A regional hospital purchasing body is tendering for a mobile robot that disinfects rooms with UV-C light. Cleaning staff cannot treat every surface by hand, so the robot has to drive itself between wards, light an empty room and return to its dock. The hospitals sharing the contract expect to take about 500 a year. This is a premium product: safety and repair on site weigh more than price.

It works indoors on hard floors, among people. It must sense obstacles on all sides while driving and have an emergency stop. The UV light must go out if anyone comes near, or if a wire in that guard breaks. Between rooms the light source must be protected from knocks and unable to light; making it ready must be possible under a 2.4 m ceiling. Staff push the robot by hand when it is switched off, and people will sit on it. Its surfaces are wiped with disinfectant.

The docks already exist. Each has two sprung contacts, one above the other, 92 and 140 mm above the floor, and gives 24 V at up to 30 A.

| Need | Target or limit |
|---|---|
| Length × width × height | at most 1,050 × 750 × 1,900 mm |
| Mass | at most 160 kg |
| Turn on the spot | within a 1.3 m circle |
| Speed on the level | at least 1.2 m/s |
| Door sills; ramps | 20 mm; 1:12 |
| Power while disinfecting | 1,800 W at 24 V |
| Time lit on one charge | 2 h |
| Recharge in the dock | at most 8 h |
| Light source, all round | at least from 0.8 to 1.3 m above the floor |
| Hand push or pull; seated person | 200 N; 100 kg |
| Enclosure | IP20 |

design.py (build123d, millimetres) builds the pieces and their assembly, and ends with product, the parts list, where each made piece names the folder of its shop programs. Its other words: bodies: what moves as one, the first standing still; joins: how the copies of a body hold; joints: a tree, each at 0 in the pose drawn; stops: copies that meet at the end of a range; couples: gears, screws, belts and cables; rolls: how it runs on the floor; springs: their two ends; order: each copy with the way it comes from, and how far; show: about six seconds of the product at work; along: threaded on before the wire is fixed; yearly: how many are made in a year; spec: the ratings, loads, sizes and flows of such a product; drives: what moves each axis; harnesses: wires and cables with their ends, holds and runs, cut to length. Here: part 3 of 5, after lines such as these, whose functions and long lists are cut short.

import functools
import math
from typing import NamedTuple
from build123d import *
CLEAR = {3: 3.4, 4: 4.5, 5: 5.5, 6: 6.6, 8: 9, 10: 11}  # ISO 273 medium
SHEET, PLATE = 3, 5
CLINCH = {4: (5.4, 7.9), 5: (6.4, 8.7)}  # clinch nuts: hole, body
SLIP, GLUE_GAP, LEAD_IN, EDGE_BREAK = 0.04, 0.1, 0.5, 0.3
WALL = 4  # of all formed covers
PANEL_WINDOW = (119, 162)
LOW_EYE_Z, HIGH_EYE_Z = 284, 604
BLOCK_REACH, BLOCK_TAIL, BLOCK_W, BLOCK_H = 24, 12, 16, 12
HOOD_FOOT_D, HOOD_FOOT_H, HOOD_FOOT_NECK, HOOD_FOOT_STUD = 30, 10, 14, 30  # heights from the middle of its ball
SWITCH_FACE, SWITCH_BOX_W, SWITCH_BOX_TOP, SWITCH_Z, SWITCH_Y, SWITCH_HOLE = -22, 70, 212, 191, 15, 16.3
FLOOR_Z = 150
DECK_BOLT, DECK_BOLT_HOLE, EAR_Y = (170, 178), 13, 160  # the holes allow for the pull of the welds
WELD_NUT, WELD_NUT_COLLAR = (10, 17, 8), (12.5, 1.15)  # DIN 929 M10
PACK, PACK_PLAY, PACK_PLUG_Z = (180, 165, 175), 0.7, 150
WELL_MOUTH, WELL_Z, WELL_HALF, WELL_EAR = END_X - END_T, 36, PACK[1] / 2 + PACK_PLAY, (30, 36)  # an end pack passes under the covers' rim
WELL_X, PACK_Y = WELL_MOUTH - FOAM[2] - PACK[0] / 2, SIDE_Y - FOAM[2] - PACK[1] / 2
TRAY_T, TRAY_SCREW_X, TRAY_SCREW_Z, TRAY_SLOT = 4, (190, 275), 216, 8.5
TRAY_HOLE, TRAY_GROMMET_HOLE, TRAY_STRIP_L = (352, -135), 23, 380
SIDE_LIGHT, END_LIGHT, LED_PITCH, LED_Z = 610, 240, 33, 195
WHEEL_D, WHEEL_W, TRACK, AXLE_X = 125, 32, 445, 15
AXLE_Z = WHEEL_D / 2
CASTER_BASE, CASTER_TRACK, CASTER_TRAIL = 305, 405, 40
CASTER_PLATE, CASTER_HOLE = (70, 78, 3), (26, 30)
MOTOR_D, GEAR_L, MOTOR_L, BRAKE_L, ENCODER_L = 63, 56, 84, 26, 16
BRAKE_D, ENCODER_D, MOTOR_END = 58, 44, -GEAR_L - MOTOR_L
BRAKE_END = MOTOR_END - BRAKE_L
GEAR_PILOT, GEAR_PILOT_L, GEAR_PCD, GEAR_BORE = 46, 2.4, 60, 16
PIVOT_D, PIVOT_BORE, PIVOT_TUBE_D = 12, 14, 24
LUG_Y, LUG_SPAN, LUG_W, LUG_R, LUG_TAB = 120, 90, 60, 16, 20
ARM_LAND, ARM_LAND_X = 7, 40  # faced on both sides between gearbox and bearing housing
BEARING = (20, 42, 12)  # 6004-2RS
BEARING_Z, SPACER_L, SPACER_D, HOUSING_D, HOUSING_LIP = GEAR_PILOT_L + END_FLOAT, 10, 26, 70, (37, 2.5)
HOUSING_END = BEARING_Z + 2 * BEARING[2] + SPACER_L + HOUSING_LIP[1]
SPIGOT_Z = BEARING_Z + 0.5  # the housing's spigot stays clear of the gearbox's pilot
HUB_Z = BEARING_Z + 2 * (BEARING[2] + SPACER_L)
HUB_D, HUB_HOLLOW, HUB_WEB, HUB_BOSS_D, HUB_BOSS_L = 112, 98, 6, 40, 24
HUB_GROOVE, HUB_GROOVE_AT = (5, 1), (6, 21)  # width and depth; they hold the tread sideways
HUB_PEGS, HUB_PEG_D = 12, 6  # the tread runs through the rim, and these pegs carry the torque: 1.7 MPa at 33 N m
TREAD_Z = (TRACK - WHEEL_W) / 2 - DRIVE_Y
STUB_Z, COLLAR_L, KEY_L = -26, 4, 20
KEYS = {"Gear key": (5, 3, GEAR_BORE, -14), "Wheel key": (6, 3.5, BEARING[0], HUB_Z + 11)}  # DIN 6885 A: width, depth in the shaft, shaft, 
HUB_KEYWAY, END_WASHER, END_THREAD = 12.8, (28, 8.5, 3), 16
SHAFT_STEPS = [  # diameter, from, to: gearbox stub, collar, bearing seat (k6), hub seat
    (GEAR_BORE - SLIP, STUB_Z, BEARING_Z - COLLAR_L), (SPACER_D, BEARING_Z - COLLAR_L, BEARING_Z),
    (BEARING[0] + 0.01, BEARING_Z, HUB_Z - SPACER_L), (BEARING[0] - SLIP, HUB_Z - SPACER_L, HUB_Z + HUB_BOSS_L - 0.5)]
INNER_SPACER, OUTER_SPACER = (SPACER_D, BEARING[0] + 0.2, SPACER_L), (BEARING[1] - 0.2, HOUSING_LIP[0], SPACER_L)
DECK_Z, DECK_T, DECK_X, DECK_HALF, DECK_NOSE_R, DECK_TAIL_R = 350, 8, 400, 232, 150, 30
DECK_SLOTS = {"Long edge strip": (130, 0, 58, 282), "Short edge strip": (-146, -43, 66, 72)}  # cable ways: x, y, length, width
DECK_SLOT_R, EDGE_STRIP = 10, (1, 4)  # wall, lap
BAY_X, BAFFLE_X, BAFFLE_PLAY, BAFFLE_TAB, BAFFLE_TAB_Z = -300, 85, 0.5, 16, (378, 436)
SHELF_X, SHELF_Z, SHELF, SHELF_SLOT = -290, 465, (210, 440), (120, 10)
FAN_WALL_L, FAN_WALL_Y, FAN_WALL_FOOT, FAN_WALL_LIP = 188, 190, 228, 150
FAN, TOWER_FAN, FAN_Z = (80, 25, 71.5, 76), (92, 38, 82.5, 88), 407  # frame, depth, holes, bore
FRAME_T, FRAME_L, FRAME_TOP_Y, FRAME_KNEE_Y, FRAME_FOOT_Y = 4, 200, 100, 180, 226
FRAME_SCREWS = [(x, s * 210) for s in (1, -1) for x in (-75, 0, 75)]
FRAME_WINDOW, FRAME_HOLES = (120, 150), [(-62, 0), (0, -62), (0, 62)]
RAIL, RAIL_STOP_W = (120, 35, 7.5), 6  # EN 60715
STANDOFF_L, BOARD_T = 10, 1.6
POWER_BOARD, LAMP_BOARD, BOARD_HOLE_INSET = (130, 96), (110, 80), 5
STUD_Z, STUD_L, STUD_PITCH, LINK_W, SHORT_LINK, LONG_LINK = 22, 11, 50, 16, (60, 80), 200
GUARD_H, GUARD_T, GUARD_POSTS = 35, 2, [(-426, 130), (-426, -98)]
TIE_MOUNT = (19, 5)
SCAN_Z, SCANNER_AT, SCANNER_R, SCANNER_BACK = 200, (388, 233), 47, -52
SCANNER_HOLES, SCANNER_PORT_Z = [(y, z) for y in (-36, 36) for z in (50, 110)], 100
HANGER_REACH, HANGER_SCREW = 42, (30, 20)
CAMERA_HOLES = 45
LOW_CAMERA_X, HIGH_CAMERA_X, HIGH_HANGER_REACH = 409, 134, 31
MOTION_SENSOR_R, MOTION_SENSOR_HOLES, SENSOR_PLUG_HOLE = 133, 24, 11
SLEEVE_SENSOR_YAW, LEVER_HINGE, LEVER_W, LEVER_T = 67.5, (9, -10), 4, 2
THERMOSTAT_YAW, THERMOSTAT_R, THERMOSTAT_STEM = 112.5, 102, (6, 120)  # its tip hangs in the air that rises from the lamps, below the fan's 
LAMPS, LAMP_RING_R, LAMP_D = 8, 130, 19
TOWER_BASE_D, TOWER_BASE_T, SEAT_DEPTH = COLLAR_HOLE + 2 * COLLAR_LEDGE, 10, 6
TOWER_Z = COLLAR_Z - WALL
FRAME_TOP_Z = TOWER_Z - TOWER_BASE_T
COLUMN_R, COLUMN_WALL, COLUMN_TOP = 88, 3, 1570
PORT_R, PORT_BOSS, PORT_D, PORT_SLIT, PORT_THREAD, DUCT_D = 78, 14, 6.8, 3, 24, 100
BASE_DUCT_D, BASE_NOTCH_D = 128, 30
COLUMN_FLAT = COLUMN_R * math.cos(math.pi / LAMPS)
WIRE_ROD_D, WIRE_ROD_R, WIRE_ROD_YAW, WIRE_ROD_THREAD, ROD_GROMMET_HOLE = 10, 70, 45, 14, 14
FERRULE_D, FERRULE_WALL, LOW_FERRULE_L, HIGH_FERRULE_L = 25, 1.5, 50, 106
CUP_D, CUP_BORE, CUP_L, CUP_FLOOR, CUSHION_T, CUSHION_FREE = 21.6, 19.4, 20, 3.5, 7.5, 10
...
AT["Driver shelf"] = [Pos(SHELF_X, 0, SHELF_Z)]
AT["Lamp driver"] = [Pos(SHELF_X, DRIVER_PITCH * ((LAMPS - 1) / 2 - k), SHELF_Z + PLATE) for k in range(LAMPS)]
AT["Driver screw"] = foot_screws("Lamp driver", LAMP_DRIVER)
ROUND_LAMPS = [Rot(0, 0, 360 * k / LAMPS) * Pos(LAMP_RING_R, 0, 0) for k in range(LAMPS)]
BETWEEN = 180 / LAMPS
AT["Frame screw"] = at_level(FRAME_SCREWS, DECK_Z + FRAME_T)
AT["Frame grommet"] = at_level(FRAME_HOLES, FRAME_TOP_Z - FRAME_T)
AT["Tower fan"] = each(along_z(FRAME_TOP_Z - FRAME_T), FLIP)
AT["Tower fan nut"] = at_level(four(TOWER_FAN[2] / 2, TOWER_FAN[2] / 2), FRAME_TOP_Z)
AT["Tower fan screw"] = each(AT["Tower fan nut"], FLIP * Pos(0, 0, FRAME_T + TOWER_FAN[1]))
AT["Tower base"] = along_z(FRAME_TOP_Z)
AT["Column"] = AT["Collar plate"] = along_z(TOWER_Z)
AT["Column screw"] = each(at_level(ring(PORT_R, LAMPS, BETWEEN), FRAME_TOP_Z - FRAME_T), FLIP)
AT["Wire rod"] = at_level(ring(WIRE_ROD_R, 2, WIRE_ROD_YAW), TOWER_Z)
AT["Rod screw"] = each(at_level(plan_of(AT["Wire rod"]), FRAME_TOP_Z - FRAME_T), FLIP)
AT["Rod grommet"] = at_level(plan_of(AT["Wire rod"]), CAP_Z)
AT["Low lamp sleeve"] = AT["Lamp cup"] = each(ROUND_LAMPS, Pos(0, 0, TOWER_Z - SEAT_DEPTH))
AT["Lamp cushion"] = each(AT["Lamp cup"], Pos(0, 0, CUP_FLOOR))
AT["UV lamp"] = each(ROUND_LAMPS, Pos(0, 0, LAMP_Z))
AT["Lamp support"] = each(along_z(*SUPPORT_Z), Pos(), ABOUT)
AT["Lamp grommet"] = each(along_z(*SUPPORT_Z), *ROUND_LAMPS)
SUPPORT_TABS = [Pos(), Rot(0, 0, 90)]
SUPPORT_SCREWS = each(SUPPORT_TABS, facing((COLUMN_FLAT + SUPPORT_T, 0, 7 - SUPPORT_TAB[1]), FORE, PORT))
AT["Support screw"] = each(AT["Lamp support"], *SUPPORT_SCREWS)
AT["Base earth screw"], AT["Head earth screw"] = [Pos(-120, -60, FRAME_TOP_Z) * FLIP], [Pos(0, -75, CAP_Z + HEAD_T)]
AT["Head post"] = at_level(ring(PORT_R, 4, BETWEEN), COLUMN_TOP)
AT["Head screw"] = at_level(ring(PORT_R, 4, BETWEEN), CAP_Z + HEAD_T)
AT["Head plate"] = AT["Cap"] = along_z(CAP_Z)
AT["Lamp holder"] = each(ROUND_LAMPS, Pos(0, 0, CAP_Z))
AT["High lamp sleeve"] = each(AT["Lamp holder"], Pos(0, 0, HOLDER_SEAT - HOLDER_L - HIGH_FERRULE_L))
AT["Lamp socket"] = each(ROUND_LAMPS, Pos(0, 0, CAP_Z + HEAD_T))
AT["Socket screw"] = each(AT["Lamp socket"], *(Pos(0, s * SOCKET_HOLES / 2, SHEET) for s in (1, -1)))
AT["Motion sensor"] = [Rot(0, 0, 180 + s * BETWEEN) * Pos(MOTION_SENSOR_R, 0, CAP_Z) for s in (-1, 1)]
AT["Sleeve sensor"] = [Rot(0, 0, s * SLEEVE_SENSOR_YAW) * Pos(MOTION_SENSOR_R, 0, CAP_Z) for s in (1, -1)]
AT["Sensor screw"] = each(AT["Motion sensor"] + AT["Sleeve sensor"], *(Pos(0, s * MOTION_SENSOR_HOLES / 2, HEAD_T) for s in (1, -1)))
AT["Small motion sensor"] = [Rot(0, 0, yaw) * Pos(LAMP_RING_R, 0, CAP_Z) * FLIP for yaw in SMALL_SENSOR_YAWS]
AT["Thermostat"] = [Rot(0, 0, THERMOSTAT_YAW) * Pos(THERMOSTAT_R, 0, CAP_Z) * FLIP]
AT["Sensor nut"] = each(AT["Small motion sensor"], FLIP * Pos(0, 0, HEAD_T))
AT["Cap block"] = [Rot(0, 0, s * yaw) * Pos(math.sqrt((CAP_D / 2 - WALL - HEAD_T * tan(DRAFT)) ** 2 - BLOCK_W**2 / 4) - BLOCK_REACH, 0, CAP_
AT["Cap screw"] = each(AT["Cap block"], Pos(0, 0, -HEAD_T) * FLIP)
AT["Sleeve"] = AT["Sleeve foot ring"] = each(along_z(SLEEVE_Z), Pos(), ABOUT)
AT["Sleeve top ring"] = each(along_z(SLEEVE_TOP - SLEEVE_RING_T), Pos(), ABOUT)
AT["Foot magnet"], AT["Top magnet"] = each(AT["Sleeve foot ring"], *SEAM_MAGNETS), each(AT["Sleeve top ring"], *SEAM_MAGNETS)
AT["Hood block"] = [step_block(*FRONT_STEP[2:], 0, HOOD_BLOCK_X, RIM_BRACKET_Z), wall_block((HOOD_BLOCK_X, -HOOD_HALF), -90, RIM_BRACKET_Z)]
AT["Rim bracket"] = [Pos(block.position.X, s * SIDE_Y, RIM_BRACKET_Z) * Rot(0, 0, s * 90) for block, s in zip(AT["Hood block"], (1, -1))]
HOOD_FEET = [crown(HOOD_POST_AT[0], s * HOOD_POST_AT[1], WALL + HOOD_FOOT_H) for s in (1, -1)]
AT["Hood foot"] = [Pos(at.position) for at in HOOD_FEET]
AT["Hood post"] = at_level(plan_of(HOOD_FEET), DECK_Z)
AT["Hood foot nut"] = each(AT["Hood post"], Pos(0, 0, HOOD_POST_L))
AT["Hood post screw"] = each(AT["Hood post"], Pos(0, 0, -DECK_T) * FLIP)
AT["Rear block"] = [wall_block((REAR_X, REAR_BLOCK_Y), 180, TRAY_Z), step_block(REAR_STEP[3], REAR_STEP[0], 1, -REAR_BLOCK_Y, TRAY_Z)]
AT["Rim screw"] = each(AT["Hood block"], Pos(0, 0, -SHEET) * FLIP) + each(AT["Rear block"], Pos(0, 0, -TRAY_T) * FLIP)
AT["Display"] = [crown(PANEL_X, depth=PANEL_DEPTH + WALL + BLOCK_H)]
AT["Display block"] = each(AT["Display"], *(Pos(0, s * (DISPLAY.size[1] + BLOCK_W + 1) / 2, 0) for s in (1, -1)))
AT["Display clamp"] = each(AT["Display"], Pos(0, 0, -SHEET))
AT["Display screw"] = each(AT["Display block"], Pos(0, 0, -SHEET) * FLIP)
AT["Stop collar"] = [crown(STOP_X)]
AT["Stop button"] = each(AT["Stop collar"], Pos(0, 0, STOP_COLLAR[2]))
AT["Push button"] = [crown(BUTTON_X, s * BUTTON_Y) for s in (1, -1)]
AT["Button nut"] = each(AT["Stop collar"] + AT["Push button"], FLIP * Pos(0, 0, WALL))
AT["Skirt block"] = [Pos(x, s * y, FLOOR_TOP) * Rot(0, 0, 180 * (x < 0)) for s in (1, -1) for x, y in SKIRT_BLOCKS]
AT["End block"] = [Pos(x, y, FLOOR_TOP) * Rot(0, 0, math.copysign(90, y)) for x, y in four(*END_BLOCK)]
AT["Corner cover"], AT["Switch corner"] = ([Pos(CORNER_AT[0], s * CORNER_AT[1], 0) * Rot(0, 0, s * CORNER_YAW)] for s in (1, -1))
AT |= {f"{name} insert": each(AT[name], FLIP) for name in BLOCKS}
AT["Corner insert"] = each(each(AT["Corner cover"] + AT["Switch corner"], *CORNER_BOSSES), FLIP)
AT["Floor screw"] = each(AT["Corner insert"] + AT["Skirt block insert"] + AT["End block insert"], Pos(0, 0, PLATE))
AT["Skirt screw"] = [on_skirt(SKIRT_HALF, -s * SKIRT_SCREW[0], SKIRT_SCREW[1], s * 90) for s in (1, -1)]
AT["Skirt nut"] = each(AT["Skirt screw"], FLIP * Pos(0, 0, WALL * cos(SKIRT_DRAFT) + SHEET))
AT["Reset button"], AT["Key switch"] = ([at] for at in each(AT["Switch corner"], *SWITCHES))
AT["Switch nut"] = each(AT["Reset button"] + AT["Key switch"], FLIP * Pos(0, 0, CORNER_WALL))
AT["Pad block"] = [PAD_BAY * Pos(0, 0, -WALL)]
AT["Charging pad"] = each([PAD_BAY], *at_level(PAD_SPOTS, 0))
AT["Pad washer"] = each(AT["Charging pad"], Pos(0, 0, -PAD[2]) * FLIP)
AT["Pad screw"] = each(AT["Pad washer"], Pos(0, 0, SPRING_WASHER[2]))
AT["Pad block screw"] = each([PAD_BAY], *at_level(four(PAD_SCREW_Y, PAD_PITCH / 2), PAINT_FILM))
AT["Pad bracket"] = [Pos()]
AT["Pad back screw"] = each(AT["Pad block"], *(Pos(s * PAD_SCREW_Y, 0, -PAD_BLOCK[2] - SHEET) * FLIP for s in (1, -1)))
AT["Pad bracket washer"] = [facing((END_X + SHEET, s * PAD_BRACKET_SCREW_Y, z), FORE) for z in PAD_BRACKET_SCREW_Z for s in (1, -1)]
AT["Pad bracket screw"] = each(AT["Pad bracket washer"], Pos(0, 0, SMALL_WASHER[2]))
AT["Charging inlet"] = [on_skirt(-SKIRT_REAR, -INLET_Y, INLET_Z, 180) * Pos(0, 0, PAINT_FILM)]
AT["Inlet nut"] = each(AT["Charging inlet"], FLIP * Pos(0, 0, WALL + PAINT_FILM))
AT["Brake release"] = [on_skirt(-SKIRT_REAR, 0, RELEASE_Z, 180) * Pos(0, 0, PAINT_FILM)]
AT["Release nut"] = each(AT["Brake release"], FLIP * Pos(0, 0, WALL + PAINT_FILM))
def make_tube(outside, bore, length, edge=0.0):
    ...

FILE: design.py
def make_bearing_housing():
    with BuildPart() as housing:
        revolve(turned((GEAR_PILOT - SLIP, SPIGOT_Z, ARM_LAND), (HOUSING_D, ARM_LAND, HOUSING_END), bore=HOUSING_LIP[0]))
        drill([Pos(0, 0, HOUSING_END - HOUSING_LIP[1])], BEARING[1], HOUSING_END)
        chamfer(rims(housing, (GEAR_PILOT - SLIP, SPIGOT_Z), (BEARING[1], SPIGOT_Z), (HOUSING_D, ARM_LAND), (HOUSING_D, HOUSING_END)), LEAD_IN)
        drill(at_level(ring(GEAR_PCD / 2, 4, 45), HOUSING_END), CLEAR[5], HOUSING_END)
    return housing.part


def make_inner_spacer():
    return make_tube(*INNER_SPACER)


def make_outer_spacer():
    return make_tube(*OUTER_SPACER)


def make_end_washer():
    return make_tube(*END_WASHER)


def make_key(name):
    width, depth, shaft, z = KEYS[name]
    with BuildPart() as key:
        with BuildSketch(Plane.YZ.offset(shaft / 2 - depth)), Locations((0, z)):
            SlotOverall(KEY_L, width, rotation=90)
        extrude(amount=width)
    return key.part


def make_wheel_shaft():
    with BuildPart() as shaft:
        revolve(turned(*SHAFT_STEPS))
        chamfer(rims(shaft, SHAFT_STEPS[0][:2], SHAFT_STEPS[-1][::2]), LEAD_IN)
        tap_blind(Pos(0, 0, SHAFT_STEPS[-1][2]), 8, END_THREAD)
        for name in KEYS:
            add(make_key(name), mode=Mode.SUBTRACT)
    return shaft.part


def hub_grooves():
    wide, deep = HUB_GROOVE
    return [turned((HUB_D, TREAD_Z + z, TREAD_Z + z + wide), bore=HUB_D - 2 * deep) for z in HUB_GROOVE_AT]


def hub_pegs():
    """Where the tread's pegs enter the rim."""
    return [facing((x, y, TREAD_Z + WHEEL_W / 2), (x, y, 0), UP) for x, y in ring(HUB_D / 2, HUB_PEGS, 180 / HUB_PEGS)]


def make_wheel_hub():
    web, end = HUB_Z + HUB_WEB, HUB_Z + HUB_BOSS_L
    width = KEYS["Wheel key"][0]
    with BuildPart() as hub:
        revolve(turned((HUB_D, TREAD_Z, web), (HUB_BOSS_D, web, end), bore=BEARING[0]))
        drill([Pos(0, 0, HUB_Z)], HUB_HOLLOW, WHEEL_W)
        revolve(hub_grooves(), mode=Mode.SUBTRACT)
        chamfer(rims(hub, (BEARING[0], HUB_Z), (HUB_HOLLOW, TREAD_Z), (HUB_BOSS_D, end), (HUB_D, web)), LEAD_IN)
        extrude(outline(oblong(0, HUB_KEYWAY, -width / 2, width / 2)), end, UP, mode=Mode.SUBTRACT)
        drill(hub_pegs(), HUB_PEG_D, HUB_D - HUB_HOLLOW)
    return hub.part


def make_tread():
    """Crowned, which gives both halves of its mould their draft."""
    crest, shoulder = WHEEL_D / 2, WHEEL_D / 2 - WHEEL_W / 2 * tan(2)
    with BuildPart() as tread:
        with Locations(*hub_pegs()):
            Cylinder(HUB_PEG_D / 2, HUB_D - HUB_HOLLOW, align=HANGING)
        drill([Pos(0, 0, HUB_Z)], HUB_HOLLOW, WHEEL_W)
        section = [(HUB_D / 2, 0), (shoulder, 0, 3), (crest, WHEEL_W / 2), (shoulder, WHEEL_W, 3), (HUB_D / 2, WHEEL_W)]
        revolve(Pos(0, 0, TREAD_Z) * (Plane.XZ * outline(section)))
        revolve(hub_grooves())
    return tread.part


# ---------------------------------------------------------------- Upper frame


def make_deck():
    with BuildPart() as deck:
        with BuildSketch():
            add(outline(both_sides([(DECK_X, DECK_HALF, DECK_NOSE_R), (-DECK_X, DECK_HALF, DECK_TAIL_R)])))
            for x, y, long, wide in DECK_SLOTS.values():
                with Locations((x, y)):
                    RectangleRounded(long, wide, DECK_SLOT_R, mode=Mode.SUBTRACT)
            pierce(plan_of(AT["Deck bolt"]), DECK_BOLT_HOLE)
            pierce(plan_of(AT["Hood post"]), CLEAR[8])
            pierce(FRAME_SCREWS, 6)
            pierce(plan_of(AT["Deck unit screw"] + AT["Hanger screw"] + AT["Fan wall screw"] + AT["Rail screw"][2:] + AT["Deck earth screw"]), 4)
            pierce(plan_of(AT["Standoff"][4:]), 3)
        extrude(amount=DECK_T)
    return deck.part


def make_hanger(top, width, holes, screw, reach=HANGER_REACH, window_z=None):
    """An angle that hangs a sensor from a plate; the sensor's back lies on x = 0."""
    with BuildPart() as hanger:
        extrude(Plane.XZ * folded([(0, min(z for _, z in holes) - 12), (0, top), (-reach, top)], SHEET), width / 2, both=True)
        drill([facing((0, y, z), FORE) for y, z in holes], CLEAR[screw], SHEET)
        drill([Pos(HANGER_REACH - HANGER_SCREW[0] - reach, s * HANGER_SCREW[1], top) for s in (1, -1)], CLEAR[4], SHEET)
        if window_z:
            with BuildSketch(Plane.YZ), Locations((0, window_z)):
                RectangleRounded(52, 24, 6)
            extrude(amount=-SHEET, mode=Mode.SUBTRACT)
    return hanger.part


def make_scanner_bracket():
    return make_hanger(DECK_Z - DECK_T - SCAN_Z, 2 * SCANNER_R - 4, SCANNER_HOLES, 5, window_z=SCANNER_PORT_Z)


def make_low_camera_bracket():
    return make_hanger(DECK_Z - DECK_T - LOW_EYE_Z, CAMERA_HOLES + 15, [(s * CAMERA_HOLES / 2, 0) for s in (1, -1)], 3)


def make_high_camera_bracket():
    return make_hanger(FRAME_TOP_Z - HIGH_EYE_Z, CAMERA_HOLES + 15, [(s * CAMERA_HOLES / 2, 0) for s in (1, -1)], 3, HIGH_HANGER_REACH)

def make_fan_wall():
    path = [(FAN_WALL_LIP, SHELF_Z - SHEET), (FAN_WALL_Y - SHEET, SHELF_Z - SHEET), (FAN_WALL_Y - SHEET, DECK_Z), (FAN_WALL_FOOT, DECK_Z)]
    with BuildPart() as wall:
        extrude(Plane.YZ * folded(path, SHEET), FAN_WALL_L / 2, both=True)
        drill([facing((0, FAN_WALL_Y, FAN_Z), PORT)], FAN[3], SHEET)
        with BuildSketch(Plane.XZ.offset(-FAN_WALL_Y)), Locations(*((s * BAFFLE_X, z) for s in (1, -1) for z in BAFFLE_TAB_Z)):
            Rectangle(SHEET + BAFFLE_PLAY, BAFFLE_TAB + 2 * BAFFLE_PLAY)
        extrude(amount=SHEET, mode=Mode.SUBTRACT)
        with BuildSketch(Plane.XY.offset(SHELF_Z)), Locations((0, OUTER_SLOT_Y)):
            SlotOverall(*SHELF_SLOT)
        extrude(amount=-SHEET, mode=Mode.SUBTRACT)
        drill(FAN_NUTS + SHELF_NUTS, CLINCH[4][0], SHEET)
        drill(FAN_WALL_SCREWS, CLEAR[4], SHEET)
    return wall.part


def make_baffle():
    """Straddles the inverter and closes one end of its bay; its tabs stand in the fan walls."""
    half, (_, wide, high) = FAN_WALL_Y - SHEET - BAFFLE_PLAY, INVERTER.size
    with BuildPart() as baffle:
        with BuildSketch(Plane.YZ):
            add(outline(oblong(-half, half, DECK_Z, SHELF_Z - BAFFLE_PLAY)))
            with Locations((0, DECK_Z)):
                RectangleRounded(wide + 2, 2 * high + 2, 2, mode=Mode.SUBTRACT)
            with Locations((half, SHELF_Z), (-half, SHELF_Z)):  # room for the walls' lips
                RectangleRounded(2 * (half - FAN_WALL_LIP + 1), 4 * SHEET, 2, mode=Mode.SUBTRACT)
            with Locations(*((s * half, z) for s in (1, -1) for z in BAFFLE_TAB_Z)):
                Rectangle(2 * (SHEET + BAFFLE_PLAY), BAFFLE_TAB)
        extrude(amount=SHEET / 2, both=True)
    return baffle.part


def make_driver_shelf():
    own = [AT["Driver shelf"][0].inverse()]
    with BuildPart() as shelf:
        with BuildSketch():
            RectangleRounded(*SHELF, 8)
            pierce(plan_of(each(own, *AT["Shelf screw"])), CLEAR[4])
            pierce(plan_of(each(own, *AT["Driver screw"])), 4)
            with Locations((BAY_X - SHELF_X, 0)), GridLocations(0, DRIVER_PITCH, 1, LAMPS - 1):
                SlotOverall(*SHELF_SLOT, mode=Mode.SUBTRACT)
        extrude(amount=PLATE)
    return shelf.part


def make_tower_frame():
    left = [(FRAME_TOP_Y, FRAME_TOP_Z - FRAME_T), (FRAME_KNEE_Y, DECK_Z), (FRAME_FOOT_Y, DECK_Z)]
    with BuildPart() as frame:
        extrude(Plane.YZ * folded([*((-y, z) for y, z in reversed(left)), *left], FRAME_T), FRAME_L / 2, both=True)
        for s in (1, -1):  # hand holes in the legs
            top, knee = (Vector(0, s * y, z) for y, z in left[:2])
            with BuildSketch(Plane((top + knee) / 2, FORE, (top - knee).cross(Vector(FORE)))):
                RectangleRounded(*FRAME_WINDOW, 25)
            extrude(amount=2 * FRAME_T, both=True, mode=Mode.SUBTRACT)
        drill(along_z(FRAME_TOP_Z), TOWER_FAN[3], FRAME_T)
        drill(AT["Tower fan nut"], CLINCH[4][0], FRAME_T)
        drill(at_level(FRAME_HOLES, FRAME_TOP_Z), TRAY_GROMMET_HOLE, FRAME_T)
        drill(AT["Column screw"], CLEAR[8], FRAME_T)
        drill(AT["Rod screw"], CLEAR[5], FRAME_T)
        drill(AT["Frame screw"], CLEAR[6], FRAME_T)
    return frame.part


# ---------------------------------------------------------------- Tower


def tower_base_blank():
    with BuildPart() as blank:
        with BuildSketch():
            Circle(TOWER_BASE_D / 2)
            pierce([(0, 0)], BASE_DUCT_D)
            pierce(FRAME_HOLES, BASE_NOTCH_D)
        extrude(amount=TOWER_BASE_T)
    return blank.part


def make_tower_base():
    with BuildPart() as base:
        add(tower_base_blank())
        drill(at_level(plan_of(AT["Column screw"]), TOWER_BASE_T), CLEAR[8], TOWER_BASE_T)
        drill(at_level(plan_of(AT["Rod screw"]), TOWER_BASE_T), CLEAR[5], TOWER_BASE_T)
        drill(at_level(plan_of(AT["High hanger screw"] + AT["Base earth screw"]), TOWER_BASE_T), 4, TOWER_BASE_T)
        drill(each(ROUND_LAMPS, Pos(0, 0, TOWER_BASE_T)), FERRULE_D + GLUE_GAP, SEAT_DEPTH)
    return base.part


def column_corners():
    return [(x, y, 4) for x, y in ring(COLUMN_R, LAMPS, BETWEEN)]


def column_section():
    """An octagon with a mirror face behind each lamp and a screw port in each corner."""
    with BuildSketch() as section:
        add(outline(column_corners()))
        add(outline(ring(COLUMN_R, LAMPS, BETWEEN), COLUMN_WALL), mode=Mode.SUBTRACT)
        with PolarLocations(PORT_R, LAMPS, BETWEEN):
            Circle(PORT_BOSS / 2)
            Circle(PORT_D / 2, mode=Mode.SUBTRACT)
            Rectangle(PORT_BOSS, PORT_SLIT, align=(Align.MAX, Align.CENTER), mode=Mode.SUBTRACT)
    return section.sketch.face()


def make_column():
    length = COLUMN_TOP - TOWER_Z
    with BuildPart() as column:
        extrude(column_section(), length, UP)
        drill(at_level(plan_of(AT["Column screw"]), PORT_THREAD) + at_level(plan_of(AT["Head screw"]), length), 8, PORT_THREAD)
        drill(each(along_z(-TOWER_Z), *AT["Support screw"]), 3, SUPPORT_T + 2 * COLUMN_WALL)
    return column.part


def make_wire_rod():
    """The tower's harnesses are tied to it on the bench, before the column is lowered over them. Its top stands in a grommet."""
    with BuildPart() as rod:
        revolve(turned((WIRE_ROD_D, 0, WIRE_ROD_L)))
        chamfer(rims(rod, (WIRE_ROD_D, WIRE_ROD_L)), 2 * LEAD_IN)
        tap_blind(FLIP, 5, WIRE_ROD_THREAD)
    return rod.part


def make_low_lamp_sleeve():
    return make_tube(FERRULE_D, FERRULE_D - 2 * FERRULE_WALL, LOW_FERRULE_L)


def make_high_lamp_sleeve():
    return make_tube(FERRULE_D, FERRULE_D - 2 * FERRULE_WALL, HIGH_FERRULE_L)


def make_lamp_cup():
    with BuildPart() as cup:
        revolve(turned((CUP_D, 0, CUP_L)))
        drill(along_z(CUP_L), CUP_BORE, CUP_L - CUP_FLOOR)
        chamfer(rims(cup, (CUP_BORE, CUP_L)), LEAD_IN)
    return cup.part


def make_lamp_cushion():
    """Squeezed by a quarter, it takes up the lamp's tolerance and the column's growth."""
    return make_tube(LAMP_D, 0, CUSHION_FREE)


def make_lamp_support():
    """Half a ring with four open eyes. Its two tabs stand at right angles, so they seat on a column of any size."""
    wide, drop = SUPPORT_TAB
    root = COLUMN_FLAT + 4 * SUPPORT_T
    with BuildPart() as support:
        with BuildSketch():
            add(outline(column_corners(), -SUPPORT_BAND))
            with PolarLocations(LAMP_RING_R, LAMPS):
                Rectangle(LAMP_RING_R / 2, SUPPORT_ARM, align=(Align.MAX, Align.CENTER))
                Circle(SUPPORT_EYE[1] / 2)
                Circle(SUPPORT_EYE[0] / 2, mode=Mode.SUBTRACT)
                Rectangle(SUPPORT_EYE[1], EYE_MOUTH, align=(Align.MIN, Align.CENTER), mode=Mode.SUBTRACT)
            add(outline(ring(COLUMN_R, LAMPS, BETWEEN), -SUPPORT_GAP), mode=Mode.SUBTRACT)
            with Locations(*each(SUPPORT_TABS, Pos(root, 0))):  # bend reliefs
                Rectangle(drop, wide + 4, align=(Align.MAX, Align.CENTER), mode=Mode.SUBTRACT)
            add(Rot(0, 0, -BETWEEN) * outline(oblong(-HEAD_D, HEAD_D, SUPPORT_GAP / 2, HEAD_D)), mode=Mode.INTERSECT)
        extrude(amount=SUPPORT_T)
        tab = Plane.XZ * folded([(root, SUPPORT_T), (COLUMN_FLAT, SUPPORT_T), (COLUMN_FLAT, -drop)], SUPPORT_T)
        for turn in SUPPORT_TABS:
            extrude(turn * tab, wide / 2, both=True)
        with BuildSketch(*SUPPORT_SCREWS):
            SlotOverall(SUPPORT_SLOT, CLEAR[3])
        extrude(amount=-SUPPORT_T, mode=Mode.SUBTRACT)
    return support.part


def make_head_post():
    return make_tube(HEAD_POST_D, CLEAR[8], CAP_Z - COLUMN_TOP)


def head_plate_blank():
    with BuildPart() as blank:
        with BuildSketch():
            Circle(HEAD_D / 2)
            with PolarLocations(LAMP_RING_R + HOLDER_D / 2, LAMPS):  # open to the rim, for the lamps to come out sideways
                SlotCenterToCenter(HOLDER_D, HOLDER_D + 3 * HOLDER_PLAY, mode=Mode.SUBTRACT)
            pierce([(0, 0)], DUCT_D)
            pierce(plan_of(AT["Head screw"]), CLEAR[8])
            pierce(plan_of(AT["Rod grommet"]), ROD_GROMMET_HOLE)
            pierce(plan_of(AT["Motion sensor"] + AT["Sleeve sensor"]), SENSOR_PLUG_HOLE)
            pierce(plan_of(AT["Small motion sensor"]), SWITCH_HOLE)
            pierce(plan_of(AT["Cap screw"]), CLEAR[5])
            pierce(plan_of(AT["Sensor screw"]), CLEAR[3])
            pierce(plan_of(AT["Socket screw"]), 3)
            pierce(plan_of(AT["Head earth screw"]), 4)
            pierce(plan_of(AT["Thermostat"]), 8)
        extrude(amount=HEAD_T)
    return blank.part


def make_head_plate():
    with BuildPart() as plate:
        add(head_plate_blank())
        drill(each(ROUND_LAMPS, Pos(0, 0, HEAD_T)), HOLDER_FLANGE[0] + HOLDER_PLAY, HOLDER_FLANGE[1])
    return plate.part


def make_lamp_holder():
    """Hangs by its flange in the head plate, under the socket. Lifted with its lamp, it comes out sideways."""
    (flange_d, flange_t), (neck_d, neck_l), (wide, deep) = HOLDER_FLANGE, HOLDER_NECK, HOLDER_GROOVE
    with BuildPart() as holder:
        revolve(turned((neck_d, -HOLDER_L, neck_l - HOLDER_L), (HOLDER_D, neck_l - HOLDER_L, HEAD_T - flange_t), (flange_d, HEAD_T - flange_t, HEAD_T), bore=HOLDER_BORE))
        chamfer(rims(holder, (flange_d, HEAD_T), (neck_d, -HOLDER_L)), LEAD_IN)
        revolve([turned((HOLDER_D, -z, wide - z), bore=HOLDER_D - 2 * deep) for z in HOLDER_GROOVE_AT], mode=Mode.SUBTRACT)
        drill([Pos(0, 0, -HOLDER_L) * FLIP], FERRULE_D + GLUE_GAP, HOLDER_SEAT)
    return holder.part


# ---------------------------------------------------------------- Boards


def make_board(name, size):
    with BuildPart() as board:
        with BuildSketch():
            Rectangle(*size)
            pierce(BOARD_HOLES[name], 3.2)
        extrude(amount=BOARD_T)
    return board.part


def make_power_board():
    return make_board("Power board", POWER_BOARD)


def make_lamp_board():
    return make_board("Lamp board", LAMP_BOARD)


# ---------------------------------------------------------------- Bought parts

CAP_HEADS = {3: (5.5, 2.5), 4: (7, 3), 5: (8.5, 4), 6: (10, 5), 8: (13, 6), 10: (16, 8)}  # ISO 4762: head, key
BUTTON_HEADS = {3: (5.7, 2), 4: (7.6, 2.5), 5: (9.5, 3), 6: (10.5, 4), 8: (14, 5)}  # ISO 7380: head, key


def hexagon(across_flats, z):
    return Pos(0, 0, z) * outline(ring(across_flats / 2 / cos(30), 6))


@functools.cache
def make_screw(designation):
    standard, size = designation.split(" M")
    d, length = map(int, size.split("x"))
    button = standard == "ISO7380"
    head, key = (BUTTON_HEADS if button else CAP_HEADS)[d]
    high = 0.55 * d if button else d
    crown_corners = [(head / 2, 0.15 * high), (0.36 * head, high, 0.7 * high)] if button else [(head / 2, 0.9 * high), (0.45 * head, high)]
    with BuildPart() as screw:
        revolve(Plane.XZ * outline([(0, -length), (d / 2, -length), (d / 2, 0), (head / 2, 0), *crown_corners, (0, high)]))
        extrude(hexagon(key, high), 0.55 * high, DOWN, mode=Mode.SUBTRACT)
    return screw.part


def make_nut(d, across_flats, high):
    with BuildPart() as nut:
        extrude(hexagon(across_flats, 0), high, UP)
        drill(along_z(high), d, high)
    return nut.part


def make_round(*steps, bore=0.0):
    with BuildPart() as part:
        revolve(turned(*steps, bore=bore))
    return part.part


def make_clinch_nut(size):
    hole, body = CLINCH[size]
    return make_round((hole, -0.9, 0), (body, 0, 2), bore=size)


def make_weld_nut():
    collar_d, collar_h = WELD_NUT_COLLAR
    with BuildPart() as nut:
        add(make_nut(*WELD_NUT))
        revolve(turned((collar_d - 0.1, -collar_h, 0), bore=WELD_NUT[0]))
    return nut.part


def make_flange_nut():
    with BuildPart() as nut:
        add(make_nut(6, 10, 6))
        revolve(turned((14, 0, 1.1), bore=6))
    return nut.part


def make_edge_strip(name):
    (wall, lap), (long, wide) = EDGE_STRIP, (size / 2 for size in DECK_SLOTS[name][2:])
    slot = oblong(-long, long, -wide, wide, DECK_SLOT_R)
    with BuildPart() as strip:
        for z, grow, high in ((-wall, lap, wall), (0, 0, DECK_T), (DECK_T, lap, wall)):
            extrude(Pos(0, 0, z) * outline(slot, -grow), high, UP)
        extrude(Pos(0, 0, -wall) * outline(slot, wall), DECK_T + 2 * wall, UP, mode=Mode.SUBTRACT)
    return strip.part


def make_tray_edge_strip():
    """Covers the power tray's cut edge, over which the packs' leads and the feeds rise to the distributors."""
    wall, lap = EDGE_STRIP
    with BuildPart() as strip:
        with BuildSketch(Plane.XZ):
            add(outline(oblong(-wall, lap, -wall, TRAY_T + wall)))
            add(outline(oblong(0, lap, 0, TRAY_T)), mode=Mode.SUBTRACT)
        extrude(amount=TRAY_STRIP_L / 2, both=True)
    return strip.part


def make_standoff(size, across_flats, length):
    with BuildPart() as standoff:
        extrude(hexagon(across_flats, 0), length, UP)
        Cylinder(size / 2, 6, align=HANGING)
        drill(along_z(length), size, 7)
    return standoff.part


def make_small_grommet():
    return make_round((24.6, -2, 0), (TRAY_GROMMET_HOLE, 0, TRAY_T), (27, TRAY_T, TRAY_T + 2), bore=17)


def make_rod_grommet():
    return make_round((ROD_GROMMET_HOLE + 1.6, -2, 0), (ROD_GROMMET_HOLE, 0, HEAD_T), (ROD_GROMMET_HOLE + 4, HEAD_T, HEAD_T + 2), bore=WIRE_ROD_D)


def make_hood_foot():
    """Its pad is swivelled to the hood's slope."""
    with BuildPart() as foot:
        revolve(turned((8, -HOOD_FOOT_NECK - HOOD_FOOT_STUD, 0)))
        extrude(hexagon(13, -HOOD_FOOT_NECK), 5, UP)
        with Locations(Rot(*HOOD_FEET[0].orientation) * Pos(0, 0, HOOD_FOOT_H / 2)):
            Cone(8, HOOD_FOOT_D / 2, HOOD_FOOT_H, align=HANGING)
            Cylinder(HOOD_FOOT_D / 2, HOOD_FOOT_H / 2, align=ON_BASE)
    return foot.part


def make_lamp_grommet():
    with BuildPart() as liner:
        revolve(turned((27, -2, 0), (SUPPORT_EYE[0], 0, SUPPORT_T), (27, SUPPORT_T, SUPPORT_T + 2), bore=LINER_BORE))
        Box(SUPPORT_EYE[1], LINER_MOUTH, 10, align=(Align.MIN, Align.CENTER, Align.CENTER), mode=Mode.SUBTRACT)
    return liner.part


def make_pivot_bolt():
    with BuildPart() as bolt:
        revolve(turned((10, -LUG_SPAN - 16, -LUG_SPAN), (PIVOT_D - SLIP, -LUG_SPAN, 0), (18, 0, 9)))
        extrude(hexagon(6, 9), 5, DOWN, mode=Mode.SUBTRACT)
    return bolt.part

def make_caster_mount():
    with BuildPart() as mount:
        with BuildSketch():
            RectangleRounded(*CASTER_PLATE[:2], 8)
            pierce(four(*CASTER_HOLE), CLEAR[8])
        extrude(amount=-CASTER_PLATE[2])
        revolve(turned((22, -19, -16.1), (12, -16.1, -11), (56, -11, 0)))  # king pin and ball race
    return mount.part


def make_caster_fork():
    axle, inner = AXLE_Z - FLOOR_Z, WHEEL_W / 2 + 2
    with BuildPart() as fork:
        side_view = [(-22, -11), (-22, -30, 15), (CASTER_TRAIL - 8, axle - 14, 12), (CASTER_TRAIL + 19, axle - 10, 12), (30, -11, 6)]
        extrude(Plane.XZ * outline(side_view), inner + 4, both=True)
        with Locations((0, 0, -20)):
            Box(WHEEL_D * 2, 2 * inner, WHEEL_D, align=HANGING, mode=Mode.SUBTRACT)
        revolve(turned((62, -20, -11)))
        revolve(turned((24, -20, -16), (12.1, -16, -11)), mode=Mode.SUBTRACT)
        with Locations(Pos(CASTER_TRAIL, 0, axle) * Rot(90, 0, 0)):
            Cylinder(5, 2 * inner)
            with Locations(Pos(0, 0, inner + 4), FLIP * Pos(0, 0, inner + 4)):
                Cone(9, 7, 3, align=ON_BASE)
    return fork.part


def make_caster_wheel():
    r, half = WHEEL_D / 2, WHEEL_W / 2
    with BuildPart() as wheel:
        revolve(Plane.XZ * outline(both_sides([(r, half, 10), (r - 14, half), (r - 15, half - 2), (r - 19, half - 2), (r - 22, half - 7), (18, half - 7), (14, half + 1.8), (5.05, half + 1.8)])))
    return wheel.part


def make_gear_case():
    with BuildPart() as case:
        revolve(turned((MOTOR_D, -GEAR_L, -16), (HOUSING_D, -16, 0), (GEAR_PILOT - SLIP, 0, GEAR_PILOT_L)))
        revolve(turned((50, -GEAR_L, -25.9), (30.1, -25.9, -2), (36, -2, GEAR_PILOT_L)), mode=Mode.SUBTRACT)
        drill(ring(GEAR_PCD / 2, 4, 45), 5, 14)
    return case.part


def make_planet_carrier():
    with BuildPart() as carrier:
        revolve(turned((46, -GEAR_L + 0.1, -26), (30, -26, -2)))
        revolve(turned((8.4, -GEAR_L, -30)), mode=Mode.SUBTRACT)
        drill([Pos()], GEAR_BORE, 1 - STUB_Z)
        extrude(outline(oblong(0, GEAR_BORE / 2 + 2.3, -2.5, 2.5)), 1 - STUB_Z, DOWN, mode=Mode.SUBTRACT)
    return carrier.part


def make_motor_stator():
    with BuildPart() as stator:
        revolve(turned((MOTOR_D, MOTOR_END, -GEAR_L), bore=8.1))
        revolve(turned((31.2, MOTOR_END + 11.8, -GEAR_L - 11.8)), mode=Mode.SUBTRACT)
        chamfer(rims(stator, (MOTOR_D, MOTOR_END), (MOTOR_D, -GEAR_L)), 1)
    return stator.part


def make_motor_rotor():
    """Code disc, brake disc, magnets and sun shaft."""
    code, disc = BRAKE_END - 8, MOTOR_END - 10
    return make_round((30, code, code + 1), (8, code + 1, disc), (44, disc, disc + 4), (8, disc + 4, MOTOR_END + 12), (30, MOTOR_END + 12, -GEAR_L - 12), (8, -GEAR_L - 12, -GEAR_L + 20))


def make_motor_brake():
    with BuildPart() as brake:
        revolve(turned((BRAKE_D, BRAKE_END, MOTOR_END), bore=10))
        revolve(turned((46, MOTOR_END - 10.2, MOTOR_END - 5.8)), mode=Mode.SUBTRACT)
    return brake.part


def make_motor_encoder():
    with BuildPart() as encoder:
        revolve(turned((ENCODER_D, BRAKE_END - ENCODER_L, BRAKE_END)))
        drill(along_z(BRAKE_END), 34, ENCODER_L - 5)
    return encoder.part


def port_row(out):
    """The way along which a socket's pins stand."""
    return FORE if out[1] else PORT


def sink_sockets(ports):
    for kind, mouth, out in ports.values():
        with Locations(facing(mouth, out, port_row(out))):
            wide, high, deep = SOCKETS[kind]
            Box(wide, high, deep, align=HANGING, mode=Mode.SUBTRACT)
            Box(0.6 * wide, 0.3 * high, deep, align=HANGING)  # contact carrier


def make_unit(unit, fins=0, on_rail=False, centre=0.0):
    """A unit's case, with its foot or rail clip, its cooling fins and its sockets."""
    long, wide, high = unit.size
    with BuildPart() as case:
        with BuildSketch(), Locations((centre, 0)):
            RectangleRounded(long, wide, min(3, wide / 4))
        extrude(amount=high)
        if unit.holes:
            with BuildSketch():
                with Locations(*unit.holes):
                    RectangleRounded(16, 16, 2)
                pierce(unit.holes, CLEAR[4])
            extrude(amount=FOOT_T)
        if on_rail:
            Box(RAIL[1] + 10, wide, 3, align=HANGING)
            Box(RAIL[1], wide, 1, align=HANGING, mode=Mode.SUBTRACT)
            Box(RAIL[1] - 1.2, wide, 3, align=HANGING, mode=Mode.SUBTRACT)
        if fins:
            with Locations((0, 0, high)), GridLocations(long / (fins + 1), 0, fins, 1):
                Box(0.6 * long / (fins + 1), wide, 8, align=HANGING, mode=Mode.SUBTRACT)
        sink_sockets(unit.ports)
    return case.part


def add_studs(points, z, nuts=False):
    """M6 terminal studs; those for ring lugs come with their nuts."""
    with Locations(*at_level(points, z)):
        Cylinder(3, STUD_L, align=ON_BASE)
    for x, y in points if nuts else ():
        extrude(Pos(x, y) * hexagon(10, z + SHEET), 5, UP)


def add_ribs(x, y, z, count):
    """Insulating ribs between the studs of a row; they also keep the lugs from turning."""
    with Locations((x, y, z)), GridLocations(0, WAY_PITCH, 1, count):
        Box(20, 1.5, GUARD_H - STUD_Z, align=ON_BASE)


def make_battery():
    with BuildPart() as pack:
        Box(*PACK, align=ON_BASE)
        fillet(pack.edges(), 3)
        with Locations(*(Pos(s * 65, 0, PACK[2]) for s in (1, -1))):  # grips
            Box(22, 90, 18, align=HANGING, mode=Mode.SUBTRACT)
        sink_sockets(BATTERY.ports)
    return pack.part


def make_distributor():
    with BuildPart() as block:
        add(make_unit(DISTRIBUTOR, centre=DISTRIBUTOR.holes[0][0]))
        add_studs([(0, y + s * WAY_PITCH / 2) for y in WAY_Y for s in (1, -1)], STUD_Z, nuts=True)
        add_ribs(0, 0, STUD_Z, 2 * len(WAY_Y) + 1)
        add_studs([(x, 0) for x in MAIN_STUD_X], STUD_Z)
        with Locations(*(Pos(-16, y + WAY_PITCH / 2, STUD_Z) for y in WAY_Y)):  # fuses
            Box(14, 12, 8, align=ON_BASE)
    return block.part


def make_main_fuse():
    with BuildPart() as holder:
        add(make_unit(FUSE_HOLDER))
        add_studs(FUSE_STUDS, STUD_Z)
        with Locations((0, 0, STUD_Z)):
            Box(26, 19, 11, align=ON_BASE)
    return holder.part


def make_isolator():
    """Its knob hangs through the tray into the scanner slot, just over the beam, where a hand turns it from outside."""
    with BuildPart() as switch:
        add(make_unit(ISOLATOR))
        add_studs(ISOLATOR_STUDS, STUD_Z)
        revolve(turned((KNOB_D, -KNOB_L / 2, 0)))
        with BuildSketch():
            SlotOverall(KNOB_D - 2, 16, rotation=45)
        extrude(amount=-KNOB_L)
        fillet(switch.edges().group_by(Axis.Z)[0], 3)
    return switch.part


def make_charge_diodes():
    with BuildPart() as module:
        add(make_unit(CHARGE_DIODES))
        add_studs(four(CHARGE_STUD_X, WAY_PITCH / 2), STUD_Z, nuts=True)
        for s in (1, -1):
            add_ribs(s * CHARGE_STUD_X, 0, STUD_Z, 3)
    return module.part


def make_inverter():
    x, y, z = INVERTER_STUDS
    with BuildPart() as inverter:
        add(make_unit(INVERTER, fins=12))
        with Locations((x - 4, y)):
            Box(28, 2 * WAY_PITCH + 8, z, align=ON_BASE)
        add_studs([(x, y + s * WAY_PITCH / 2) for s in (1, -1)], z, nuts=True)
        add_ribs(x, y, z, 3)
    return inverter.part


def make_contactor():
    x, pitch, z = CONTACTOR_TERMINAL
    with BuildPart() as contactor:
        add(make_unit(CONTACTOR, on_rail=True))
        drill([facing((u, v, z), (u, 0, 0)) for u, v in four(x, pitch / 2)], 7, 12)
        drill(at_level(four(x - 7, pitch / 2), CONTACTOR.size[2]), 6, 10)
    return contactor.part


def make_rail():
    long, wide, high = RAIL
    left = [(13.5, 0), (13.5, high - 1), (wide / 2, high - 1), (wide / 2, high), (12.5, high), (12.5, 1)]
    with BuildPart() as rail:
        extrude(Plane.YZ * outline([*left, *((-y, z) for y, z in reversed(left))]), long / 2, both=True)
        drill(RAIL_SCREWS, CLEAR[4], 1)
    return rail.part


def make_fan(frame, deep, holes, bore):
    with BuildPart() as fan:
        with BuildSketch():
            RectangleRounded(frame, frame, 4)
            pierce([(0, 0)], bore)
            pierce(four(holes / 2, holes / 2), CLEAR[4])
            Circle(bore / 2 - 22)
        extrude(amount=deep)
        with Locations(*along_z(0, deep - 3)), PolarLocations(0, 2, 45, 180):  # struts
            Box(bore + 1, 4, 3, align=ON_BASE)
        for z in (0, deep - 2):  # finger guards
            for d in (bore - 28, bore - 13):
                revolve(turned((d, z, z + 2), bore=d - 3))
        with Locations((0, 0, deep / 2)), PolarLocations(bore / 2 - 13, 7):  # blades
            Box(22, 20, 1.2, rotation=(45, 0, 0))
    return fan.part


def make_scanner():
    """Hangs head down, with its window in the slot."""
    with BuildPart() as scanner:
        extrude(Pos(0, 0, 18) * outline(both_sides([(SCANNER_R, SCANNER_R, SCANNER_R - 1), (SCANNER_BACK, SCANNER_R, 4)])), 108, UP)
        revolve(Plane.XZ * outline([(0, -21), (SCANNER_R - 3, -21, 2), (SCANNER_R - 3, -15), (SCANNER_R - 9, -14), (SCANNER_R - 2, 18), (0, 18)]))
        drill([facing((SCANNER_BACK, y, z), AFT) for y, z in SCANNER_HOLES], 5, 10)
        sink_sockets(SCANNER.ports)
    return scanner.part


def make_camera():
    deep, wide, high = CAMERA.size
    with BuildPart() as camera:
        with BuildSketch(Plane.YZ):
            RectangleRounded(wide, high, high / 2 - 2)
        extrude(amount=deep)
        with BuildSketch(Plane.YZ.offset(deep)):
            SlotOverall(wide - 6, high - 6)
        extrude(amount=-1, mode=Mode.SUBTRACT)
        drill([facing((deep, y, 0), FORE) for y in (-32, -11, 18, 33)], 10, 3)
        drill([facing((0, s * CAMERA_HOLES / 2, 0), AFT) for s in (1, -1)], 3, 7)
        sink_sockets(CAMERA.ports)
    return camera.part


def make_display():
    with BuildPart() as display:
        add(make_unit(DISPLAY))
        with BuildSketch(Plane.XY.offset(BLOCK_H)):
            RectangleRounded(PANEL_WINDOW[0] + 2.3, PANEL_WINDOW[1] - 0.5, 7)
        extrude(amount=WALL)
    return display.part


def make_panel_part(thread, unit, head):
    """A button or socket with a threaded barrel behind the panel; head is the half section in front of it."""
    with BuildPart() as part:
        revolve(Plane.XZ * outline([(0, -unit.size[2]), (thread / 2, -unit.size[2]), (thread / 2, 0), *head]))
        sink_sockets(unit.ports)
    return part.part


def make_stop_button():
    return make_panel_part(22, STOP_BUTTON, [(14, 0), (14, 5, 1), (10, 6), (10, 11), (15, 13, 1), (14, 27, 4), (0, 28)])


def make_push_button():
    return make_panel_part(22, PUSH_BUTTON, [(15, 0), (14.5, 10, 1.5), (11.5, 10), (11.5, 8), (11, 8), (11, 11, 1), (0, 11)])


def make_reset_button():
    return make_panel_part(16, SMALL_SWITCH, [(13, 0), (13, 6, 2), (0, 7)])


def make_key_switch():
    with BuildPart() as switch:
        add(make_panel_part(16, SMALL_SWITCH, [(10, 0), (9, 3), (0, 3)]))
        Box(20, 3, 14, rotation=(0, 0, 45), align=ON_BASE)
    return switch.part


def make_charging_inlet():
    return make_panel_part(24, INLET, [(16, 0), (16, 4, 1.5), (10, 4), (10, -8), (0, -8)])


def make_brake_release():
    """A lock cylinder, with its key taken out."""
    with BuildPart() as switch:
        add(make_panel_part(16, SMALL_SWITCH, [(10, 0), (9, 2), (6, 2), (6, 1), (0, 1)]))
        Box(2, 8, 20, mode=Mode.SUBTRACT)
    return switch.part


def make_led_strip(unit):
    (_, (x, _, z), _), = unit.ports.values()
    with BuildPart() as strip:
        Box(*unit.size, align=ON_BASE)
        with GridLocations(LED_PITCH, 0, round(unit.size[0] / LED_PITCH), 1):
            Box(5, 5, 2.2, align=ON_BASE)
        with Locations((x, 0)):
            Box(6.5, 12, -z, align=HANGING)
        sink_sockets(unit.ports)
    return strip.part


def make_uv_lamp():
    length = LAMP_TOP - LAMP_Z
    with BuildPart() as lamp:
        Cylinder(LAMP_D / 2, length, align=ON_BASE)
        chamfer(lamp.edges().filter_by(GeomType.CIRCLE), 1)
        with Locations(*at_level(LAMP_PINS, length)):
            Cylinder(1.15, 7, align=ON_BASE)
    return lamp.part


def make_lamp_socket():
    nose = LAMP_TOP - CAP_Z - HEAD_T
    with BuildPart() as socket:
        with BuildSketch():
            SlotCenterToCenter(SOCKET_HOLES, 10, rotation=90)
            Circle(13)
            pierce([(0, s * SOCKET_HOLES / 2) for s in (1, -1)], CLEAR[3])
        extrude(amount=SHEET)
        revolve(turned((LAMP_D, nose, 12)))
        drill(each(at_level(LAMP_PINS, nose), FLIP), 2.3, 8)
    return socket.part


def make_motion_sensor():
    with BuildPart() as sensor:
        Box(*MOTION_SENSOR.size, align=HANGING)
        fillet(sensor.edges().filter_by(Axis.Z), 4)
        with Locations(facing((MOTION_SENSOR.size[0] / 2, 0, -48), FORE)):  # lens
            Cone(10, 6, 4, align=ON_BASE)
        drill([(0, s * MOTION_SENSOR_HOLES / 2) for s in (1, -1)], 3, 10)
        sink_sockets(MOTION_SENSOR.ports)
    return sensor.part


def make_small_motion_sensor():
    radius = SMALL_SENSOR.size[0] / 2
    with BuildPart() as sensor:
        add(make_panel_part(16, SMALL_SENSOR, [(radius, 0), (radius, 40, 4), (0, 40)]))
        with Locations(facing((radius - 3, 0, 27), FORE)):  # lens
            Cone(7, 4, 6, align=ON_BASE)
    return sensor.part


def make_sleeve_sensor():
    """A detector switch, with its lever folded in by the sleeve's top ring. Its spring is too light to tip a half that stands alone."""
    tip = Vector(SLEEVE_TOP_BORE / 2 - MOTION_SENSOR_R - LEVER_T / 2, 0)
    with BuildPart() as switch:
        Box(*SLEEVE_SENSOR.size, align=HANGING)
        fillet(switch.edges().filter_by(Axis.Z), 4)
        with BuildSketch(Plane.XY.offset(SLEEVE_TOP - SLEEVE_RING_T / 2 - CAP_Z)):
            SlotCenterPoint((Vector(LEVER_HINGE) + tip) / 2, tip, LEVER_T)
        extrude(amount=LEVER_W / 2, both=True)
        drill([(0, s * MOTION_SENSOR_HOLES / 2) for s in (1, -1)], 3, 10)
        sink_sockets(SLEEVE_SENSOR.ports)
    return switch.part


def make_thermostat():
    radius, (stem_d, stem_l) = PROBE.size[0] / 2, THERMOSTAT_STEM
    return make_panel_part(8, PROBE, [(radius, 0), (radius, 8), (stem_d / 2, 8), (stem_d / 2, stem_l, 2), (0, stem_l)])


def make_tie_mount():
    with BuildPart() as mount:
        Box(TIE_MOUNT[0], TIE_MOUNT[0], 1.5, align=ON_BASE)
        Box(10, 8, TIE_MOUNT[1], align=ON_BASE)
        with Locations((0, 0, 1.5)):
            Box(6, 8, 2, align=ON_BASE, mode=Mode.SUBTRACT)
    return mount.part


# ---------------------------------------------------------------- Wiring
# 24 V bus: four packs, 30 A fuse each, joined by a distributor; isolator and 125 A main fuse; a second distributor feeds
#   the inverter (100 A fuse), the drive contactor (30 A) and the power board (15 A), and takes the charge (40 A).
# Drives: contactor, motor controller (2 x 45 A peak in the phases; it holds what it draws to 30 A and its ramps to 1 m/s2), Left drive and Right drive harnesses.
# Control: the converter makes a steady 24 V of the packs' 21 to 29.4 V for every coil, brake, fan, light and sensor; it gives 6 A of its 8.
#   Through the key's relay on the power board: computer 2 A, safety circuit with scanners and brakes 2 A, lamp board 1.5 A,
#   router 0.2 A, and the motor controller's logic and encoders 0.3 A, which so keep their count through every stop.
# Brakes: with the key on, only the safety controller lifts them. With the key off, the keyed brake release does, through the stop button's
#   third contact, and a buzzer sounds. A two-way suppressor lets their coils reverse to 38 V, so that they bite at once.
# Charging: the pads (30 A) and the hand charger (10 A) feed the bus through ideal diodes, with the key off too; pads and inlet are never live.
# Lamps, 230 V 6.7 A: inverter, two contactors in series, eight ballasts in a chain, four PTFE leads to each socket.
# Lamp status: each ballast closes a contact while its lamp burns. The lamp board reads the eight in series, and the inverter's status contact;
#   a room counts as done only for the time that both are closed.
# Earth: from the inverter, whose earth-fault trip watches it, to the ballasts and to the deck, tower base and head plate.
# Two wires in one terminal share a twin ferrule. The hood's leads are plugged from behind, while the rear cover is off.
# Stop: stop button (two channels), reset button, brake release and both scanners go to the safety controller. It reads both wheels' encoders
#   and picks the scanners' fields by speed and direction. For a scanner it has the drives ramp down, then takes their torque away on two
#   channels and drops the brakes; the stop button also opens all three contactors, whose mirror contacts it watches.
# Lamp guard: six motion sensors in one pulsed loop, two sleeve sensors and the thermostat in another; either opens both lamp contactors.
#   Each half of the sleeve holds its sensor's contact open, with or without the other half; a broken wire opens the loop too.
# Lamp board: fans, status lights, warning sounder, inverter's remote, two buttons, and the start of the lamps.
# Data: USB from the computer to cameras, display, motor controller and lamp board; Ethernet from the router to computer and scanners.

UNDER_DECK, WELL_SIDE, WELL_BACK, CHANNEL_Y = DECK_Z - DECK_T, WELL_HALF + SHEET, WELL_X - PACK[0] / 2 - SHEET, PACK_Y - PACK[1] / 2 - SHEET
LEG_FOOT, LEG = Vector(-80, -FRAME_KNEE_Y, DECK_Z), Vector(0, FRAME_KNEE_Y - FRAME_TOP_Y, FRAME_TOP_Z - FRAME_T - DECK_Z)
CHANNEL = {"pack": (1, 222, 11), "release": (1, 262, 4), "control": (-1, 222, 8), "drives": (-1, 258, 11), "scanner": (-1, 305, 11)}  # between the middle packs: side, z, diameter
STATUS_TIES = range(LAMPS, 0, -2)  # on every second ballast
